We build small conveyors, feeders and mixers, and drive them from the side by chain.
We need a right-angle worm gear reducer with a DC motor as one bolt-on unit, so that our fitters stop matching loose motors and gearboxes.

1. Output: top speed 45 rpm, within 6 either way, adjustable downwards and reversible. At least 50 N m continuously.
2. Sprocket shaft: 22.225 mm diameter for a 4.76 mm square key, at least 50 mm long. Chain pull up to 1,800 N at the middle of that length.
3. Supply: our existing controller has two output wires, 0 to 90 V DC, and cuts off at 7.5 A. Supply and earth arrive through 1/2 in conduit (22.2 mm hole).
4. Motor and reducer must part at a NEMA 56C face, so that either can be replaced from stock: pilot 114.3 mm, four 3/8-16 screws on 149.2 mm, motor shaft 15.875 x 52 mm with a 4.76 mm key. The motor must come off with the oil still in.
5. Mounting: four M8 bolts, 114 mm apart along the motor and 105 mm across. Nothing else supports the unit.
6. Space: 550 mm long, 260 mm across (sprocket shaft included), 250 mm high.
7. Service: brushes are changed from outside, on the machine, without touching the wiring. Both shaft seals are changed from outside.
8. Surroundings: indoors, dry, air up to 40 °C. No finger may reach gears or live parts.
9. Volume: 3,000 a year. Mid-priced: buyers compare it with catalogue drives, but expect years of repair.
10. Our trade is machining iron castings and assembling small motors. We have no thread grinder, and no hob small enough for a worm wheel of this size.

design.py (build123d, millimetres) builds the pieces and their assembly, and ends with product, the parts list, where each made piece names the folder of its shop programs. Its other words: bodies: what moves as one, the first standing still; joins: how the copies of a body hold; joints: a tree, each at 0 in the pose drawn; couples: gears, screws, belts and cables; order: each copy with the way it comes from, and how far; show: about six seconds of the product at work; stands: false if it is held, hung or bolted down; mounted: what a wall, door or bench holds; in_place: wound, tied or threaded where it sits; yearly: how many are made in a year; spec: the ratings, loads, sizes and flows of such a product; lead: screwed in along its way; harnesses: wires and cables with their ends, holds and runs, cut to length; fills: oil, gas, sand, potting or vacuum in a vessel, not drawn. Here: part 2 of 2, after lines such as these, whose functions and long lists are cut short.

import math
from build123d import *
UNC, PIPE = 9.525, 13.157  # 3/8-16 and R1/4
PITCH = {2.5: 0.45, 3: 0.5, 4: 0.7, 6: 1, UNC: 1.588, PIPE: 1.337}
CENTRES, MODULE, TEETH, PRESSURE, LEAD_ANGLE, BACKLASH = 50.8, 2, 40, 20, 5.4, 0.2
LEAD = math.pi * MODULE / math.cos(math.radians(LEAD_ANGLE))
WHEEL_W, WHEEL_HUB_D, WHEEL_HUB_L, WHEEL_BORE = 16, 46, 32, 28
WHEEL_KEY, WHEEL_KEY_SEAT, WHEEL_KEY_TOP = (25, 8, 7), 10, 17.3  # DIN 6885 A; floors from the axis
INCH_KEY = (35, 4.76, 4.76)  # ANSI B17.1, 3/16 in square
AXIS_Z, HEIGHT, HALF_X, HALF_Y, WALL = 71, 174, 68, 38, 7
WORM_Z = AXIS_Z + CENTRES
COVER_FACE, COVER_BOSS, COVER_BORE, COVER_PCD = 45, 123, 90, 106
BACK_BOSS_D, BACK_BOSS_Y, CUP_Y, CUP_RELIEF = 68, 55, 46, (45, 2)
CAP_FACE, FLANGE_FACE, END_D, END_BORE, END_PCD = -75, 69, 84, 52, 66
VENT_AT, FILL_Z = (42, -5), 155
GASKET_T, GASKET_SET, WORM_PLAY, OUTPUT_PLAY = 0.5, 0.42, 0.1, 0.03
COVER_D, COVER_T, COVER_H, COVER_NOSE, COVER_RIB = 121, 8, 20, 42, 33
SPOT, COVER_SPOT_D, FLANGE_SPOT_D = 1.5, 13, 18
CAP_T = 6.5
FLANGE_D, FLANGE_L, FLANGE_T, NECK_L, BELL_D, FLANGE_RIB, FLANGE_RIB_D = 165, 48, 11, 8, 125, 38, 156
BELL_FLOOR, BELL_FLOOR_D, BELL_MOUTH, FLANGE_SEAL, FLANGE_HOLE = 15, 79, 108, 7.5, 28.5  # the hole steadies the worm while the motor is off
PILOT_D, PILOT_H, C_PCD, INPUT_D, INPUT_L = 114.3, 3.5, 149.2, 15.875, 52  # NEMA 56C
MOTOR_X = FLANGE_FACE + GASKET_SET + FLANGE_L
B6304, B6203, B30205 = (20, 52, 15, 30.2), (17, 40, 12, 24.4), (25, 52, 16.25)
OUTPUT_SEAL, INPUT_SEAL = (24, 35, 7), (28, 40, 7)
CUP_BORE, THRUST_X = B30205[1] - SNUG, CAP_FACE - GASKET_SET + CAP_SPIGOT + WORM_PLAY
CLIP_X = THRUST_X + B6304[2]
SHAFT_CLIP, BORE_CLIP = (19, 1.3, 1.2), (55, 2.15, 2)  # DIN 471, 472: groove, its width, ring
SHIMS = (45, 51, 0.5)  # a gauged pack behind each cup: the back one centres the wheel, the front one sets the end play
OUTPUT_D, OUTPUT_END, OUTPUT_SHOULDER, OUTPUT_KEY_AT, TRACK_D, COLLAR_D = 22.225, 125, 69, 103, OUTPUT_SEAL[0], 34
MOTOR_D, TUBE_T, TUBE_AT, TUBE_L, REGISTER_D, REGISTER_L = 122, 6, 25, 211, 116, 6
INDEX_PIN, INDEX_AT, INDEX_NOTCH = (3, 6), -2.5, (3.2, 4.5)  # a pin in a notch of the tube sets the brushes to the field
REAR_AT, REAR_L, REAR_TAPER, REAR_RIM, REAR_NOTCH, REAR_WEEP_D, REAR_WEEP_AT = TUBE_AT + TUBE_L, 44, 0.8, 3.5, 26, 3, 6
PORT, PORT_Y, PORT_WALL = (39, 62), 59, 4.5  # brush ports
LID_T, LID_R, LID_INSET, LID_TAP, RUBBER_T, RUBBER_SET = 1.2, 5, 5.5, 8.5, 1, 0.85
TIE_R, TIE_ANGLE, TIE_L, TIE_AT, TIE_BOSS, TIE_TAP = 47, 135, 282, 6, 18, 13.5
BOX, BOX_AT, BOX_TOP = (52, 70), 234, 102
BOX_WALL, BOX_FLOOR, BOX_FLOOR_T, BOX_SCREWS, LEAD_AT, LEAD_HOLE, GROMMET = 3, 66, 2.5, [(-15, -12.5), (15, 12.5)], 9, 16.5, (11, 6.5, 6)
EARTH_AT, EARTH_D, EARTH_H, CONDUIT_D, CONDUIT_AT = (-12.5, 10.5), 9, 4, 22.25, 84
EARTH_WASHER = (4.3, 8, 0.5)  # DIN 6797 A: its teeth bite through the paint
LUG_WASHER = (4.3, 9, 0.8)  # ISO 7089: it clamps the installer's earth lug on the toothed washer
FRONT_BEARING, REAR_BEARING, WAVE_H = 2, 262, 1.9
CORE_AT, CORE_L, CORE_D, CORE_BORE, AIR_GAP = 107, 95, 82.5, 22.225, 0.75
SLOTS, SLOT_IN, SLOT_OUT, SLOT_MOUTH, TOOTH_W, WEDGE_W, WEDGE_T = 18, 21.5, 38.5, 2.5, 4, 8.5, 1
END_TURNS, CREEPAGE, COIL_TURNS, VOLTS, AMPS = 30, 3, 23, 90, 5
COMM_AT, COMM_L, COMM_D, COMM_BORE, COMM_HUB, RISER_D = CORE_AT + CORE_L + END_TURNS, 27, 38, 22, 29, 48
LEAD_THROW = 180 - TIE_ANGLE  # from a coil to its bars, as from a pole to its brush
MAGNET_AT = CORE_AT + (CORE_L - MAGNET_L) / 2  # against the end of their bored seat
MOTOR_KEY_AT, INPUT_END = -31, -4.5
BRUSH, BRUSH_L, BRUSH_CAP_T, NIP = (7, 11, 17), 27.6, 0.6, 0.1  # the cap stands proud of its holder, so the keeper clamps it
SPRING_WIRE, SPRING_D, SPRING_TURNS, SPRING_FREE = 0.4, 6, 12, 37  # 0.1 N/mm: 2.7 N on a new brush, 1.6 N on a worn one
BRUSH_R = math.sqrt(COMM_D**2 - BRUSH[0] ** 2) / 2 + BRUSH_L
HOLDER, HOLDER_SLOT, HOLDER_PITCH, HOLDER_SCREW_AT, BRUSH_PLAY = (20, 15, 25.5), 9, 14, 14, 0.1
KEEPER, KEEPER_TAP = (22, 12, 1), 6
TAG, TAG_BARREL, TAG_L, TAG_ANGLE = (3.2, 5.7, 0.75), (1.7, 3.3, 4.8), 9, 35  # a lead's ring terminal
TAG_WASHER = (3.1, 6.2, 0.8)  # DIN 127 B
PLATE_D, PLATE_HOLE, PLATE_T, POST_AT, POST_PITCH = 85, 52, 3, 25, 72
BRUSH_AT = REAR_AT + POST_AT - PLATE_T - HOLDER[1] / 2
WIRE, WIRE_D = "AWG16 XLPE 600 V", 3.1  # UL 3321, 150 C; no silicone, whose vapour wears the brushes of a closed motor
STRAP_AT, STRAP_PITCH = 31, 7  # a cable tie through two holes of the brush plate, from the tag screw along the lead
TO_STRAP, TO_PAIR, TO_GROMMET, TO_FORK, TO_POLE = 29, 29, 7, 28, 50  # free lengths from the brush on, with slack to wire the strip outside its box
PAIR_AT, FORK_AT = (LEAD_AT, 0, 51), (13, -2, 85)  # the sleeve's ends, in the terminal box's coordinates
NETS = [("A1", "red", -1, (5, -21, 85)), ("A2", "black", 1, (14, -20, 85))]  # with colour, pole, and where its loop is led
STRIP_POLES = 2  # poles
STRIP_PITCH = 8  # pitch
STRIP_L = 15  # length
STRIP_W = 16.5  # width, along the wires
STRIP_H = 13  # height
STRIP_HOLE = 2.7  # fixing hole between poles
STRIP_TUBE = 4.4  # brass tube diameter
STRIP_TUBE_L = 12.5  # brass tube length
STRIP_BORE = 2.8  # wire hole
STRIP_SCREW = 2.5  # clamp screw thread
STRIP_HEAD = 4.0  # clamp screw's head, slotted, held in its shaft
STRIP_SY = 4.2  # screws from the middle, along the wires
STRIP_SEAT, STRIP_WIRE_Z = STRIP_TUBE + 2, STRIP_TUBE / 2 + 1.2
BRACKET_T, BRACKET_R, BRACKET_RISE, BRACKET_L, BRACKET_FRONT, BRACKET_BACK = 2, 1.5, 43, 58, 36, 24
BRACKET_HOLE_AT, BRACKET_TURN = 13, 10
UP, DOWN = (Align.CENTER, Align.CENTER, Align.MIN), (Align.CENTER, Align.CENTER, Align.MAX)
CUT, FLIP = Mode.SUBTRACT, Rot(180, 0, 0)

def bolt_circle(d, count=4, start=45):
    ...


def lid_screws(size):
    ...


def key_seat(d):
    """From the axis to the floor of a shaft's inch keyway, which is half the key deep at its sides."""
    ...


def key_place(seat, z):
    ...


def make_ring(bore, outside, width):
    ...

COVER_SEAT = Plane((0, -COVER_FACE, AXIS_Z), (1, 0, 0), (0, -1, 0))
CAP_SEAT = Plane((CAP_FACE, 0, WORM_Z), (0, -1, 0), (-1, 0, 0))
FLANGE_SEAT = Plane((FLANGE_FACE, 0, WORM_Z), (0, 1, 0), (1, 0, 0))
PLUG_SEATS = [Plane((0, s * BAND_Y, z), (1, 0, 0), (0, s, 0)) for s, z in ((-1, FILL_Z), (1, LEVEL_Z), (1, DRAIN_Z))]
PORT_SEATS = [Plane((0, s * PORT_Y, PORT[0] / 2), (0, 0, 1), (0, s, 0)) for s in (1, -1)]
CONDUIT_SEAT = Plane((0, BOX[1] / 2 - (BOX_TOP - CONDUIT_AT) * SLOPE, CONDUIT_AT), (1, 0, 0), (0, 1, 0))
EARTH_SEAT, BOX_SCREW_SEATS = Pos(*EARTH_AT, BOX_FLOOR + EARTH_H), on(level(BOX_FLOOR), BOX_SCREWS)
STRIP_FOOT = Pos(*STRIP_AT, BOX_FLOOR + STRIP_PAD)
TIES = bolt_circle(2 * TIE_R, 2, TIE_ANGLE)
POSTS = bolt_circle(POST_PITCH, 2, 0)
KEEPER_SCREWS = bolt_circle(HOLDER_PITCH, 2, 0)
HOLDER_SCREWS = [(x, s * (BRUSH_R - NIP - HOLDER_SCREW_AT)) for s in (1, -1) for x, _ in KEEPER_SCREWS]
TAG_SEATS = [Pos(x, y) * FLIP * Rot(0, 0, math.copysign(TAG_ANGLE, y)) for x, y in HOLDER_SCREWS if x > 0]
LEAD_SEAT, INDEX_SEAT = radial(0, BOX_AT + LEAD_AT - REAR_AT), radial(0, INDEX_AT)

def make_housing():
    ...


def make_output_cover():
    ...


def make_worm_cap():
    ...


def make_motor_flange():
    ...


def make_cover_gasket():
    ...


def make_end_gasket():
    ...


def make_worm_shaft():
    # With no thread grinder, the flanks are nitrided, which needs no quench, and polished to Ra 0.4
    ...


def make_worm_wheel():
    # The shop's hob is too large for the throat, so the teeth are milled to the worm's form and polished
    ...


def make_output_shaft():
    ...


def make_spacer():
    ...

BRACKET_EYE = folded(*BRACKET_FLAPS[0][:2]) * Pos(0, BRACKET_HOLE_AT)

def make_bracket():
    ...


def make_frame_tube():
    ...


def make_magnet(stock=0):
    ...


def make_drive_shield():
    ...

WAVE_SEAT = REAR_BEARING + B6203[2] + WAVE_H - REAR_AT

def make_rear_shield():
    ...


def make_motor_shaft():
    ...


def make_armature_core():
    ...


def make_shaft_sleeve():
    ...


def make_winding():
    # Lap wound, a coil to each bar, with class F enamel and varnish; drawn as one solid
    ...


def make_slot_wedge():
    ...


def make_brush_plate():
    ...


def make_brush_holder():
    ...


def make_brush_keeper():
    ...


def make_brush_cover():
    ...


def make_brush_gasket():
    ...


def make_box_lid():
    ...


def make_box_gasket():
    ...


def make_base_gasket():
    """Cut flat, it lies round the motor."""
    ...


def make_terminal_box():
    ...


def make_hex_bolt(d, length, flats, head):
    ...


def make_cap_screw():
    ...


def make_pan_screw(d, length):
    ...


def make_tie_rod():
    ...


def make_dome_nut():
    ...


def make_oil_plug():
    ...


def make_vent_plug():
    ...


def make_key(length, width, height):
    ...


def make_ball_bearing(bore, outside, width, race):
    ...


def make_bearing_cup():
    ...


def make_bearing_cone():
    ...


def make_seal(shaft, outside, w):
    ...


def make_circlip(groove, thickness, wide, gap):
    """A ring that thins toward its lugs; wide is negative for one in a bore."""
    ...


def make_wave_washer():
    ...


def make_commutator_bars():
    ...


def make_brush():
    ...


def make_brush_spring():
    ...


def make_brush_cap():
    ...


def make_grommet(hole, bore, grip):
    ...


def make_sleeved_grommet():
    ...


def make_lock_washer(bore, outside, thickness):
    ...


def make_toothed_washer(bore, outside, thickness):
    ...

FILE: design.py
def make_spring_pin(d, length):
    with BuildPart() as pin:
        Cylinder(d / 2, length, align=DOWN)
        chamfer(pin.edges().filter_by(GeomType.CIRCLE), 0.1 * d)
        Hole(0.3 * d)
        Box(d, 0.12 * d, length, align=(Align.MIN, Align.CENTER, Align.MAX), mode=CUT)
    return pin.part


def make_ring_terminal():
    with BuildPart() as tag:
        Box(TAG_L - TAG_BARREL[2] / 2, 2.5, TAG[2], align=(Align.MIN, Align.CENTER, Align.MIN))
        Cylinder(TAG[1] / 2, TAG[2], align=UP)
        Hole(TAG[0] / 2)
        add(Plane((TAG_L, 0, TAG_BARREL[1] / 2), z_dir=(-1, 0, 0)) * make_ring(*TAG_BARREL))
    return tag.part


def make_strip_housing():
    mid = 1.2 + STRIP_TUBE / 2
    with BuildPart() as housing:
        with BuildSketch():
            Rectangle(STRIP_L - 2, STRIP_HOLE + 2.4)  # the web that joins the poles
        extrude(amount=2.5)
        with GridLocations(STRIP_PITCH, 1, STRIP_POLES, 1):
            Box(STRIP_PITCH - 1, STRIP_W, mid + STRIP_TUBE / 2 + 0.8, align=(Align.CENTER, Align.CENTER, Align.MIN))
            with Locations((0, -STRIP_SY), (0, STRIP_SY)):
                Cylinder(STRIP_HEAD / 2 + 1.05, STRIP_H, align=(Align.CENTER, Align.CENTER, Align.MIN))
        with GridLocations(STRIP_PITCH, 1, STRIP_POLES - 1, 1):
            Cylinder(STRIP_HOLE / 2, 3 * STRIP_H, mode=Mode.SUBTRACT)  # for the fixing screw, whose head sits between the towers
        with GridLocations(STRIP_PITCH, 1, STRIP_POLES, 1):
            with Locations(Location((0, 0, mid), (90, 0, 0))):
                Cylinder(STRIP_TUBE / 2 + 0.03, STRIP_W + 1, mode=Mode.SUBTRACT)
            with Locations((0, -STRIP_SY, mid), (0, STRIP_SY, mid)):
                Cylinder(STRIP_SCREW / 2 + 0.5, STRIP_H, align=(Align.CENTER, Align.CENTER, Align.MIN), mode=Mode.SUBTRACT)
            with Locations((0, -STRIP_SY, mid + STRIP_TUBE / 2), (0, STRIP_SY, mid + STRIP_TUBE / 2)):
                Cylinder(STRIP_HEAD / 2 + 0.25, STRIP_H, align=(Align.CENTER, Align.CENTER, Align.MIN), mode=Mode.SUBTRACT)  # room for the head to come down
    return housing.part


def make_strip_tubes():
    with BuildPart() as tubes:
        with GridLocations(STRIP_PITCH, 1, STRIP_POLES, 1):
            with Locations(Location((0, 0, 1.2 + STRIP_TUBE / 2), (90, 0, 0))):
                Cylinder(STRIP_TUBE / 2, STRIP_TUBE_L)
                Cylinder(STRIP_BORE / 2, STRIP_W, mode=Mode.SUBTRACT)
            with Locations((0, -STRIP_SY, 1.2 + STRIP_TUBE / 2), (0, STRIP_SY, 1.2 + STRIP_TUBE / 2)):
                Cylinder(STRIP_SCREW / 2 + 0.03, STRIP_H, align=(Align.CENTER, Align.CENTER, Align.MIN), mode=Mode.SUBTRACT)
    return tubes.part


def make_strip_screws():
    tip = 1.2 + STRIP_TUBE / 2 + STRIP_BORE / 2
    with BuildPart() as screws:
        with GridLocations(STRIP_PITCH, 1, STRIP_POLES, 1):
            with Locations((0, -STRIP_SY, tip), (0, STRIP_SY, tip)):
                Cylinder(STRIP_SCREW / 2, STRIP_H - 1.5 - tip, align=(Align.CENTER, Align.CENTER, Align.MIN))
            with Locations((0, -STRIP_SY, STRIP_H - 1.5), (0, STRIP_SY, STRIP_H - 1.5)):
                Cylinder(STRIP_HEAD / 2, 0.7 * STRIP_SCREW, align=(Align.CENTER, Align.CENTER, Align.MAX))
                Box(STRIP_HEAD + 1, 0.8, 1.8, mode=Mode.SUBTRACT)
    return screws.part


# Places in the product; all keyways point down
SQUEEZED = Pos(0, 0, (GASKET_SET - GASKET_T) / 2)
WORM = Plane((0, 0, WORM_Z), (0, 0, -1), (1, 0, 0)).location
OUTPUT = Plane((0, 0, AXIS_Z), (0, 0, -1), (0, -1, 0)).location
ROTOR = WORM * Pos(0, 0, MOTOR_X)
MOTOR = Plane((MOTOR_X, 0, WORM_Z), (0, 1, 0), (1, 0, 0)).location
REAR = MOTOR * Pos(0, 0, REAR_AT)
TERMINALS = MOTOR * Plane((0, 0, BOX_AT), (0, 0, 1), (1, 0, 0)).location
STRIP = TERMINALS * STRIP_FOOT
MOTOR_BOLTS = [FLANGE_SEAT.location * Pos(*p, GASKET_SET + FLANGE_L - FLANGE_T + SPOT) * FLIP for p in bolt_circle(C_PCD)]
COVER, CAP, FLANGE = (seat.offset(GASKET_SET).location for seat in (COVER_SEAT, CAP_SEAT, FLANGE_SEAT))
BRUSHES = [MOTOR * Plane((0, s * BRUSH_R, BRUSH_AT), (s, 0, 0), (0, s, 0)).location for s in (1, -1)]
PORTS = [REAR * seat.location for seat in PORT_SEATS]
TAGS = [MOTOR * Pos(0, 0, BRUSH_AT - HOLDER[1] / 2) * seat for seat in TAG_SEATS]
CONES = [OUTPUT * side * Pos(0, 0, -CUP_Y) for side in (Pos(), FLIP)]
CUPS = [CONES[0], CONES[1] * Pos(0, 0, -OUTPUT_PLAY)]

if __name__ == "__main__":
    thrust_inner, thrust_outer = make_ball_bearing(*B6304)
    motor_inner, motor_outer = make_ball_bearing(*B6203)
    inch_key, end_gasket = make_key(*INCH_KEY), make_end_gasket()
    hex_screw, lid_screw = make_hex_bolt(6, 16, 10, 4), make_hex_bolt(4, 8, 7, 2.8)
    assembly = Compound(children=[
        Pos() * make_housing(),  # Housing-1
        COVER_SEAT.location * SQUEEZED * make_cover_gasket(),  # Cover gasket-1
        COVER * make_output_cover(),  # Output cover-1
        *[COVER * Pos(*p, COVER_T - SPOT) * hex_screw for p in bolt_circle(COVER_PCD)],  # Cover screw
        *[seat.location * SQUEEZED * end_gasket for seat in (CAP_SEAT, FLANGE_SEAT)],  # End gasket
        CAP * make_worm_cap(),  # Worm cap-1
        *[CAP * Pos(*p, CAP_T) * hex_screw for p in bolt_circle(END_PCD)],  # Cap screw
        FLANGE * make_motor_flange(),  # Motor flange-1
        *[FLANGE * Pos(*p, BELL_FLOOR) * make_cap_screw() for p in bolt_circle(END_PCD)],  # Flange screw
        *[place * make_lock_washer(9.8, 17.3, 2.4) for place in MOTOR_BOLTS],  # Lock washer
        *[place * Pos(0, 0, 2.4) * make_hex_bolt(UNC, 25.4, 14.3, 6) for place in MOTOR_BOLTS],  # Motor bolt
        COVER * Pos(0, 0, COVER_H) * FLIP * make_seal(*OUTPUT_SEAL),  # Oil seal-1
        FLANGE * Pos(0, 0, FLANGE_SEAL + INPUT_SEAL[2]) * FLIP * make_seal(*INPUT_SEAL),  # Input oil seal-1
        *[seat.offset(1.5).location * make_oil_plug() for seat in PLUG_SEATS],  # Oil plug
        Pos(*VENT_AT, HEIGHT) * Rot(0, 0, 90 + BRACKET_TURN) * BRACKET_EYE.inverse() * make_bracket(),  # Bracket-1
        Pos(*VENT_AT, HEIGHT + BRACKET_T) * make_vent_plug(),  # Vent plug-1
        WORM * make_worm_shaft(),  # Worm shaft-1
        WORM * Pos(0, 0, THRUST_X) * thrust_inner,  # Thrust bearing inner-1
        WORM * Pos(0, 0, THRUST_X) * thrust_outer,  # Thrust bearing outer-1
        WORM * Pos(0, 0, THRUST_X - SHAFT_CLIP[2]) * make_circlip(SHAFT_CLIP[0], SHAFT_CLIP[2], 2.6, 3.8),  # Shaft circlip-1
        WORM * Pos(0, 0, CLIP_X) * make_circlip(BORE_CLIP[0], BORE_CLIP[2], -4.7, 10),  # Bore circlip-1
        OUTPUT * make_output_shaft(),  # Output shaft-1
        OUTPUT * make_worm_wheel(),  # Worm wheel-1
        OUTPUT * key_place(WHEEL_KEY_SEAT, 0).location * make_key(*WHEEL_KEY),  # Wheel key-1
        OUTPUT * key_place(key_seat(OUTPUT_D), OUTPUT_KEY_AT).location * inch_key,  # Square key-1
        OUTPUT * Pos(0, 0, WHEEL_HUB_L / 2) * make_spacer(),  # Spacer-1
        *[place * make_bearing_cup() for place in CUPS],  # Bearing cup
        *[place * make_bearing_cone() for place in CONES],  # Bearing cone
        *[place * FLIP * make_ring(*SHIMS) for place in CUPS],  # Shim pack
        MOTOR * make_drive_shield(),  # Drive shield-1
        MOTOR * Pos(0, 0, TUBE_AT) * make_frame_tube(),  # Frame tube-1
        *[MOTOR * Pos(0, 0, MAGNET_AT) * Rot(0, 0, TIE_ANGLE + a) * make_magnet() for a in (-90, 90)],  # Magnet
        REAR * make_rear_shield(),  # Rear shield-1
        REAR * INDEX_SEAT * Pos(0, 0, -0.3) * make_spring_pin(*INDEX_PIN),  # Index pin-1
        *[MOTOR * Pos(*p, TIE_AT + TIE_L) * make_tie_rod() for p in TIES],  # Tie rod
        *[REAR * Pos(*p, REAR_L) * make_ring(6.4, 12, 1.6) for p in TIES],  # Washer
        *[REAR * Pos(*p, REAR_L + 1.6) * make_dome_nut() for p in TIES],  # Dome nut
        ROTOR * make_motor_shaft(),  # Motor shaft-1
        ROTOR * key_place(key_seat(INPUT_D), MOTOR_KEY_AT).location * inch_key,  # Square key-2
        ROTOR * Pos(0, 0, CORE_AT) * make_armature_core(),  # Armature core-1
        *[ROTOR * Pos(0, 0, z - END_TURNS) * make_shaft_sleeve() for z in (CORE_AT, COMM_AT)],  # Shaft sleeve
        ROTOR * Pos(0, 0, CORE_AT) * make_winding(),  # Winding-1
        *[ROTOR * Rot(0, 0, 360 * k / SLOTS) * Pos(SLOT_OUT - WEDGE_T, 0, CORE_AT + CORE_L / 2) * Plane.YZ.location * make_slot_wedge() for k in range(SLOTS)],  # Slot wedge
        ROTOR * Pos(0, 0, COMM_AT) * make_ring(COMM_BORE, COMM_HUB, COMM_L),  # Commutator hub-1
        ROTOR * Pos(0, 0, COMM_AT) * Rot(0, 0, LEAD_THROW) * make_commutator_bars(),  # Commutator bars-1
        *[ROTOR * Pos(0, 0, z) * motor_inner for z in (FRONT_BEARING, REAR_BEARING)],  # Motor bearing inner
        *[ROTOR * Pos(0, 0, z) * motor_outer for z in (FRONT_BEARING, REAR_BEARING)],  # Motor bearing outer
        REAR * Pos(0, 0, WAVE_SEAT - WAVE_H) * make_wave_washer(),  # Wave washer-1
        REAR * Pos(0, 0, POST_AT - PLATE_T) * make_brush_plate(),  # Brush plate-1
        *[REAR * Pos(*p, POST_AT - PLATE_T) * FLIP * make_pan_screw(4, 10) for p in POSTS],  # Plate screw
        *[REAR * Pos(*p, POST_AT) * make_pan_screw(3, 10) for p in HOLDER_SCREWS],  # Holder screw
        *[place * Pos(0, 0, -NIP) * make_brush_holder() for place in BRUSHES],  # Brush holder
        *[place * make_ring_terminal() for place in TAGS],  # Ring terminal
        *[place * Pos(0, 0, TAG[2]) * make_lock_washer(*TAG_WASHER) for place in TAGS],  # Tag washer
        *[place * Pos(0, 0, TAG[2] + TAG_WASHER[2]) * make_pan_screw(3, 6) for place in TAGS],  # Tag screw
        *[place * make_brush() for place in BRUSHES],  # Brush
        *[place * make_brush_spring() for place in BRUSHES],  # Brush spring
        *[place * make_brush_cap() for place in BRUSHES],  # Brush cap
        *[place * make_brush_keeper() for place in BRUSHES],  # Brush keeper
        *[place * Pos(*p, KEEPER[2]) * make_pan_screw(3, 6) for place in BRUSHES for p in KEEPER_SCREWS],  # Keeper screw
        *[place * make_brush_gasket() for place in PORTS],  # Brush gasket
        *[place * Pos(0, 0, RUBBER_SET) * make_brush_cover() for place in PORTS],  # Brush cover
        *[place * Pos(*p, RUBBER_SET + LID_T) * lid_screw for place in PORTS for p in lid_screws(PORT)],  # Lid screw
        TERMINALS * make_terminal_box(),  # Terminal box-1
        TERMINALS * make_base_gasket(),  # Base gasket-1
        *[TERMINALS * seat * Pos(0, 0, EARTH_WASHER[2]) * make_pan_screw(4, 12) for seat in BOX_SCREW_SEATS],  # Box screw
        REAR * LEAD_SEAT * make_sleeved_grommet(),  # Grommet-1
        TERMINALS * CONDUIT_SEAT.offset(0.4).location * make_grommet(CONDUIT_D, 0, 3.8),  # Conduit plug-1
        STRIP * make_strip_housing(),  # Terminal strip-1
        STRIP * make_strip_tubes(),  # Terminal tubes-1
        STRIP * make_strip_screws(),  # Terminal screws-1
        STRIP * Pos(0, 0, STRIP_SEAT) * make_pan_screw(2.5, 10),  # Strip screw-1
        *[TERMINALS * seat * make_toothed_washer(*EARTH_WASHER) for seat in (EARTH_SEAT, *BOX_SCREW_SEATS)],  # Earth washer
        TERMINALS * EARTH_SEAT * Pos(0, 0, EARTH_WASHER[2]) * make_ring(*LUG_WASHER),  # Lug washer-1
        TERMINALS * EARTH_SEAT * Pos(0, 0, EARTH_WASHER[2] + LUG_WASHER[2]) * make_pan_screw(4, 16),  # Earth screw-1
        TERMINALS * Pos(0, 0, BOX_TOP) * make_box_gasket(),  # Box gasket-1
        TERMINALS * Pos(0, 0, BOX_TOP + RUBBER_SET) * make_box_lid(),  # Box lid-1
        *[TERMINALS * Pos(*p, BOX_TOP + RUBBER_SET + LID_T) * lid_screw for p in lid_screws(BOX)],  # Lid screw
    ])


def made(name, material, finish):
    return {name: {"folder": name.lower().replace(" ", "_"), "material": material, "finish": finish}}


def bought(name, material, finish, grams, **more):
    return {"bought": name, "material": material, "finish": finish, "grams": grams, **more}


def male(d, length):
    return [{"male": True, "d": d, "pitch": PITCH[d], "from": [0, 0, 0], "to": [0, 0, -length]}]


def copies(name, last, first=1):
    return [f"{name}-{k}" for k in range(first, last + 1)]


def put(way, travel, *names):
    return {"put": list(names), "from": way, "travel": travel}


def point(place, *at):
    return list((place * Pos(*at)).position)


def armature_leads():
    """Each lead is tied down to the brush plate, clear of the commutator; both pass the grommet in one sleeve and loop round to the terminal strip."""
    ends, wires = {}, []
    bore = point(REAR * LEAD_SEAT, 0, 0, -GROMMET[2] / 2)  # tight on the sleeve, the grommet keeps the slack in the box
    holds = {"pair": {"at": point(TERMINALS, *PAIR_AT), "along": BACK},
             "grommet": {"by": "Grommet-1", "at": bore, "along": BACK, "after": "Plate screw-2"},
             "fork": {"at": point(TERMINALS, *FORK_AT), "along": [0, 2, 1]}}
    runs = [{"via": ["pair", TO_GROMMET, "grommet", TO_FORK, "fork"], "cover": "sleeve"}]  # acrylic-coated glass, class F
    for k, (tag, (net, colour, side, loop)) in enumerate(zip(TAGS, NETS), 1):
        brush, tie, pole, way = f"{net} brush", f"{net} tie", f"{net} pole", list(tag.x_axis.direction)
        ends[brush] = {"on": f"Brush holder-{k}", "drawn": f"Ring terminal-{k}", "by": "ring M3",
                       "at": point(tag, TAG_L, 0, TAG_BARREL[1] / 2), "out": way, "row": LEFT}
        ends[pole] = {"on": "Terminal tubes-1", "by": "ferrule", "fitted_in_place": True,
                      "at": point(STRIP, side * STRIP_PITCH / 2, -STRIP_TUBE_L / 2, STRIP_WIRE_Z), "out": ABOVE}
        holds[tie] = {"tie": "Brush plate-1", "at": point(tag, STRAP_AT, 0, WIRE_D / 2 - HOLDER[1]), "along": way}  # ETFE, 150 C; it takes the pull
        runs += [[brush, TO_STRAP, tie, TO_PAIR, "pair"], ["fork", TO_POLE, point(TERMINALS, *loop), pole]]
        wires.append([net, f"{brush}.1", f"{pole}.1", f"{WIRE} {colour}", AMPS])
    return {"name": "Armature leads", "after": "Tag screw-2", "ends": ends, "holds": holds, "runs": runs, "wires": wires}


RIGHT, LEFT, BACK, FRONT, ABOVE, BELOW = [1, 0, 0], [-1, 0, 0], [0, 1, 0], [0, -1, 0], [0, 0, 1], [0, 0, -1]
GREY, MOTOR_GREY = "#4c5056 paint", "#716e70 paint"
TAPER = "taper roller bearing 30205, 25 x 52 x 16.25"
CARBON = f"graphite brush 7 x 11, bedded to a 38 commutator, 9 A, with cap and spring of 0.1 N/mm, free length {SPRING_FREE}"
COMMUTATOR, CONNECTOR = "moulded commutator, 18 bars, 38 x 22 x 27", "terminal strip, 2 poles, 2.5 mm2, 450 V, 24 A"
WEDGES = copies("Slot wedge", SLOTS)

product = {
    "name": "Worm gear reducer with DC motor",
    "yearly": 3000,
    "pieces": {
        **made("Housing", "cast iron", GREY), **made("Output cover", "cast iron", GREY),
        **made("Worm cap", "cast iron", GREY), **made("Motor flange", "cast iron", GREY),
        **made("Cover gasket", "card", "#3a2e26 plastic"), **made("End gasket", "card", "#3a2e26 plastic"),  # oil-proof gasket paper
        **made("Worm shaft", "nitriding steel 31CrMoV9", "polished steel"), **made("Worm wheel", "bronze CuSn12", "bronze"),
        **made("Output shaft", "steel C45", "steel"), **made("Spacer", "free-cutting steel 11SMnPb30", "steel"),
        **made("Bracket", "steel DC01", "#74352a paint"),
        **made("Frame tube", "mild steel S235", MOTOR_GREY), **made("Magnet", "ceramic ferrite magnet", "black"),
        **made("Drive shield", "aluminium A380", MOTOR_GREY), **made("Rear shield", "aluminium A380", MOTOR_GREY),
        **made("Motor shaft", "steel C45", "steel"), **made("Armature core", "electrical steel M400-50A", "steel"),
        **made("Winding", "copper winding", "copper"), **made("Slot wedge", "aramid paper", "#d9c9a0 plastic"),
        **made("Shaft sleeve", "insulation winding", "#d9c9a0 plastic"),
        **made("Brush plate", "G10 laminate", "#9aa56a plastic"), **made("Brush holder", "brass C360", "brass"),
        **made("Brush keeper", "brass C260", "brass"),
        **made("Brush cover", "steel DC01", MOTOR_GREY), **made("Brush gasket", "rubber NBR", "black rubber"),
        **made("Terminal box", "aluminium A380", MOTOR_GREY), **made("Base gasket", "foam", "black rubber"),  # closed-cell neoprene
        **made("Box lid", "steel DC01", MOTOR_GREY), **made("Box gasket", "rubber NBR", "black rubber"),
        "Cover screw": {"bought": "ISO4017 M6x16", "finish": GREY}, "Cap screw": {"bought": "ISO4017 M6x16", "finish": GREY},
        "Flange screw": {"bought": "ISO4762 M6x25"}, "Lid screw": {"bought": "ISO4017 M4x8", "finish": MOTOR_GREY},
        "Plate screw": {"bought": "ISO7045 M4x10"}, "Holder screw": {"bought": "ISO7045 M3x10"}, "Keeper screw": {"bought": "ISO7045 M3x6"},
        "Box screw": {"bought": "ISO7045 M4x12"}, "Earth screw": {"bought": "ISO7045 M4x16"}, "Strip screw": {"bought": "ISO7045 M2.5x10"},
        "Tag screw": {"bought": "ISO7045 M3x6"}, "Tie rod": {"bought": f"ROD M6x{TIE_L}"}, "Washer": {"bought": "ISO7089 M6", "finish": MOTOR_GREY},
        "Dome nut": {"bought": "DIN1587 M6", "finish": MOTOR_GREY}, "Lug washer": {"bought": "ISO7089 M4"},
        "Motor bolt": bought("hexagon bolt 3/8-16 x 1 in, grade 5", "steel", "blackened steel", 22, threads=male(UNC, 25.4)),
        "Lock washer": bought("split lock washer 3/8 in, ASME B18.21.1, 9.8 x 17.3 x 2.4", "spring steel", "blackened steel", 2.9),
        "Earth washer": bought("toothed lock washer M4, DIN 6797 A, 4.3 x 8 x 0.5", "spring steel", "zinc steel", 0.1),
        "Tag washer": bought("spring lock washer M3, DIN 127 B, 3.1 x 6.2 x 0.8", "spring steel", "zinc steel", 0.1),
        "Ring terminal": bought("bare crimp ring terminal M3, 0.5-1.5 mm2", "copper", "tin", 0.4),
        "Index pin": bought("slotted spring pin ISO 8752 3 x 6", "spring steel", "blackened steel", 0.2, flexible=True),
        "Oil plug": bought("taper screw plug DIN906 R1/4, steel, hexagon socket 7", "mild steel S235", GREY, 8, threads=male(PIPE, 10)),
        "Vent plug": bought("breather plug G1/4, steel, hexagon head 19", "mild steel S235", "zinc steel", 24, threads=male(PIPE, 10)),
        **{f"{name} bearing {ring}": {"bought": f"BEARING {number}"}
           for name, number in (("Thrust", 6304), ("Motor", 6203)) for ring in ("inner", "outer")},  # the motor's are sealed
        "Bearing cup": bought(TAPER, "bearing steel 100Cr6", "ground steel", 50),
        "Bearing cone": bought(TAPER, "bearing steel 100Cr6", "ground steel", 100),
        "Shim pack": bought("peelable steel shim ring 45 x 51 x 0.5 as fitted, in leaves of 0.05", "mild steel S235", "bright steel", 2),
        "Oil seal": bought("rotary shaft seal 24 x 35 x 7, type A, nbr", "rubber", "black rubber", 7),
        "Input oil seal": bought("rotary shaft seal 28 x 40 x 7, type A, nbr", "rubber", "black rubber", 10),
        "Shaft circlip": bought("shaft circlip DIN 471 20 x 1.2, groove 19 x 1.3", "spring steel", "blackened steel", 1.3, flexible=True),
        "Bore circlip": bought("bore circlip DIN 472 52 x 2, groove 55 x 2.15", "spring steel", "blackened steel", 8.2, flexible=True),
        "Wheel key": bought("parallel key DIN6885 A 8 x 7 x 25, steel C45", "steel C45", "bright steel", 10),
        "Square key": bought("parallel key 3/16 x 3/16 x 1 3/8 in, round ends", "steel C45", "steel", 6),
        "Wave washer": bought("wave spring washer for bearing 6203, 39.6 x 33.2 x 0.5, 70 N", "spring steel", "bright steel", 1.4, flexible=True),
        "Commutator hub": bought(COMMUTATOR, "bakelite", "black plastic", 15), "Commutator bars": bought(COMMUTATOR, "copper", "copper", 120),
        "Brush": bought(CARBON, "carbon graphite", "black", 2.2), "Brush cap": bought(CARBON, "brass", "brass", 0.7),
        "Brush spring": bought(CARBON, "spring steel", "steel", 0.22, flexible=True),
        "Grommet": bought("sleeved rubber grommet for an 11 mm hole, 11 x 6.5, 6 mm panel, EPDM", "rubber", "black rubber", 1.2, flexible=True),
        "Conduit plug": bought("rubber blanking plug for a 1/2 in conduit hole", "rubber", "black rubber", 3),
        "Terminal strip": bought(CONNECTOR, "PA6", "white plastic", 1.8), "Terminal tubes": bought(CONNECTOR, "brass", "brass", 1.9),
        "Terminal screws": bought(CONNECTOR, "zinc steel", "zinc steel", 0.8),
    },
    "bodies": {
        "frame": ["Housing-1"],  # the brushes, which slide 11 in as they wear, stand with it
        "rotor": ["Worm shaft-1", "Thrust bearing inner-1", "Shaft circlip-1", "Motor shaft-1", "Square key-2", "Armature core-1",
                  "Winding-1", "Commutator hub-1", "Commutator bars-1", *WEDGES, *copies("Shaft sleeve", 2), *copies("Motor bearing inner", 2)],
        "output": ["Output shaft-1", "Worm wheel-1", "Wheel key-1", "Square key-1", "Spacer-1", *copies("Bearing cone", 2)]},
    "joins": [  # screws and nuts, but for those that carry current or earth, are set with thread locker and plugs with pipe sealant
        *[[name, "Output shaft-1", "press"] for name in ("Worm wheel-1", "Wheel key-1", "Square key-1", *copies("Bearing cone", 2))],  # all three keys are a push fit
        ["Thrust bearing inner-1", "Worm shaft-1", "press"], ["Index pin-1", "Rear shield-1", "press"],
        *[[name, "Motor shaft-1", "press"] for name in ("Armature core-1", "Commutator hub-1", "Square key-2", *copies("Motor bearing inner", 2))],  # the core on a knurl
        ["Bearing cup-1", "Housing-1", "press"], ["Bearing cup-2", "Output cover-1", "press"],
        ["Oil seal-1", "Output cover-1", "press"], ["Input oil seal-1", "Motor flange-1", "press"],
        *[[name, "Armature core-1", "glue"] for name in ("Winding-1", *WEDGES)],  # baked varnish over epoxy-lined slots
        *[[name, "Winding-1", "glue"] for name in copies("Shaft sleeve", 2)],
        ["Winding-1", "Commutator bars-1", "solder"],  # each enamelled coil joins two neighbouring bars
        *[[name, "Frame tube-1", "glue"] for name in copies("Magnet", 2)],
        ["Shaft circlip-1", "Worm shaft-1", "snap"], ["Bore circlip-1", "Housing-1", "snap"],
        ["Grommet-1", "Rear shield-1", "snap"], ["Conduit plug-1", "Terminal box-1", "snap"]],
    "joints": [
        {"name": "motor", "type": "hinge", "on": "frame", "moves": "rotor", "at": [0, 0, WORM_Z], "axis": RIGHT},
        {"name": "output", "type": "hinge", "on": "frame", "moves": "output", "at": [0, 0, AXIS_Z], "axis": FRONT}],
    "couples": [{"follows": "output", "drive": "motor", "ratio": 1 / TEETH, "between": ["Worm wheel-1", "Worm shaft-1"]}],
    "harnesses": [armature_leads()],  # the installer brings A1, A2 and earth through the conduit entry
    "order": [
        {"put": ["Housing-1"]}, put(FRONT, 120, "Shim pack-1"), put(FRONT, 120, "Bearing cup-1"), put(LEFT, 30, "Bore circlip-1"),
        {"group": "wheel", "steps": [{"put": ["Output shaft-1"]}, put(BELOW, 15, "Wheel key-1"), put(FRONT, 145, "Worm wheel-1"), put(FRONT, 115, "Spacer-1"),
                                     put(FRONT, 100, "Bearing cone-2"), put(BACK, 25, "Bearing cone-1")]},
        put(FRONT, 115, "@wheel"),
        {"group": "cover", "steps": [{"put": ["Output cover-1"]}, put(BACK, 25, "Shim pack-2"), put(BACK, 25, "Bearing cup-2")]},
        put(FRONT, 90, "Cover gasket-1"), put(FRONT, 100, "@cover"), put(FRONT, 25, *copies("Cover screw", 4)),
        put(FRONT, 75, "Oil seal-1"), put(BELOW, 10, "Square key-1"),
        {"group": "worm", "steps": [{"put": ["Worm shaft-1"]}, put(LEFT, 30, "Thrust bearing inner-1", "Thrust bearing outer-1"), put(LEFT, 10, "Shaft circlip-1")]},
        {"put": ["@worm"], "path": [[-3 * LEAD, 0, 0], [0, 0, 6.2], [-170, 0, 0]], "lead": LEAD, "at": [0, 0, WORM_Z]},  # over the wheel, into mesh, then screwed home
        put(LEFT, 10, "End gasket-1"), put(LEFT, 15, "Worm cap-1"), put(LEFT, 20, *copies("Cap screw", 4)),
        put(RIGHT, 40, "End gasket-2"), put(RIGHT, 50, "Motor flange-1"), put(RIGHT, 60, *copies("Flange screw", 4)), put(RIGHT, 45, "Input oil seal-1"),
        put(BACK, 20, "Oil plug-2", "Oil plug-3"), put(FRONT, 20, "Oil plug-1"), put(ABOVE, 40, "Bracket-1"), put(ABOVE, 40, "Vent plug-1"),
        {"group": "armature", "steps": [
            {"put": ["Motor shaft-1"]}, put(RIGHT, 210, "Shaft sleeve-1"), put(RIGHT, 200, "Armature core-1"), put(RIGHT, 80, "Shaft sleeve-2"),
            put(RIGHT, 50, "Commutator hub-1", "Commutator bars-1"), {"put": ["Winding-1"], "in_place": "wound"},
            put(LEFT, 160, *WEDGES),  # then varnished, the commutator skimmed between centres and undercut, and all balanced
            put(LEFT, 75, "Motor bearing inner-1", "Motor bearing outer-1"), put(RIGHT, 20, "Motor bearing inner-2", "Motor bearing outer-2")]},
        {"group": "field", "steps": [{"put": ["Frame tube-1"]}, put(RIGHT, 175, "Magnet-1", "Magnet-2")]},
        {"group": "holders", "steps": [{"put": ["Brush plate-1"]}, put(LEFT, 10, *copies("Brush holder", 2)), put(RIGHT, 15, *copies("Holder screw", 4)),
                                       put(LEFT, 10, *copies("Ring terminal", 2)), put(LEFT, 10, *copies("Tag washer", 2)), put(LEFT, 10, *copies("Tag screw", 2))]},
        {"group": "rear", "steps": [{"put": ["Rear shield-1"]}, put(BACK, 10, "Index pin-1"), put(BACK, 15, "Grommet-1"), put(LEFT, 50, "Wave washer-1"),
                                    put(LEFT, 40, "@holders"), put(LEFT, 40, *copies("Plate screw", 2))]},
        {"group": "motor", "steps": [
            {"put": ["Drive shield-1"]}, put(RIGHT, 20, *copies("Tie rod", 2)), put(RIGHT, 340, "@armature"), put(RIGHT, 260, "@field"), put(RIGHT, 60, "@rear"),
            put(RIGHT, 15, *copies("Washer", 2)), put(RIGHT, 15, *copies("Dome nut", 2)),
            put(BACK, 20, "Base gasket-1"), put(BACK, 20, "Terminal box-1"), put(BACK, 45, *copies("Earth washer", 3)),
            put(BACK, 45, "Lug washer-1"), put(BACK, 55, *copies("Box screw", 2), "Earth screw-1"),
            put(BACK, 40, "Terminal strip-1", "Terminal tubes-1", "Terminal screws-1"), put(BACK, 45, "Strip screw-1"),
            put(BELOW, 15, "Conduit plug-1"),
            *[step for k, way in ((1, ABOVE), (2, BELOW)) for step in (
                put(way, 55, f"Brush-{k}", f"Brush spring-{k}", f"Brush cap-{k}"), put(way, 30, f"Brush keeper-{k}"),
                put(way, 35, *copies("Keeper screw", 2 * k, 2 * k - 1)), put(way, 10, f"Brush gasket-{k}"), put(way, 10, f"Brush cover-{k}"),
                put(way, 15, *copies("Lid screw", 2 * k, 2 * k - 1)))],
            put(BACK, 10, "Box gasket-1"), put(BACK, 10, "Box lid-1"), put(BACK, 15, *copies("Lid screw", 6, 5)), put(BELOW, 10, "Square key-2")]},
        put(RIGHT, 60, "@motor"),
        *[{"put": copies(name, k + 1, k), "path": [[-27, 0, 0], [0, 0, z]]} for name in ("Lock washer", "Motor bolt") for k, z in ((1, 80), (3, -80))]],
    "show": [{"move": {"motor": 180 * TEETH}, "seconds": 6, "steady": True}],
    "fills": [{"in": "Housing-1", "of": "polyglycol gear oil ISO VG 460", "litres": 0.6}],
    "stands": False,
    "mounted": ["Housing-1"],
    "spec": {
        "volts": VOLTS, "watts": 373,  # DC, and at the shaft; the fuse and the 7.5 A limit are in a separate controller
        "mates": [["Motor flange-1", "NEMA 56C input"], ["Drive shield-1", "NEMA 56C motor", [MOTOR_X, 0, WORM_Z], LEFT],
                  ["Output shaft-1", "keyed shaft 7/8 in"]],
        "work": [{"drive": "motor", "by": "motor", "out": "output", "travel": 360 / TEETH, "newtons": 55000, "rated": 2030}],
        "loads": [{"joint": "output", "newton_metres": 55}, {"on": "Output shaft-1", "newtons": 2000, "way": BELOW, "at": [0, -OUTPUT_KEY_AT, AXIS_Z]}]},
}
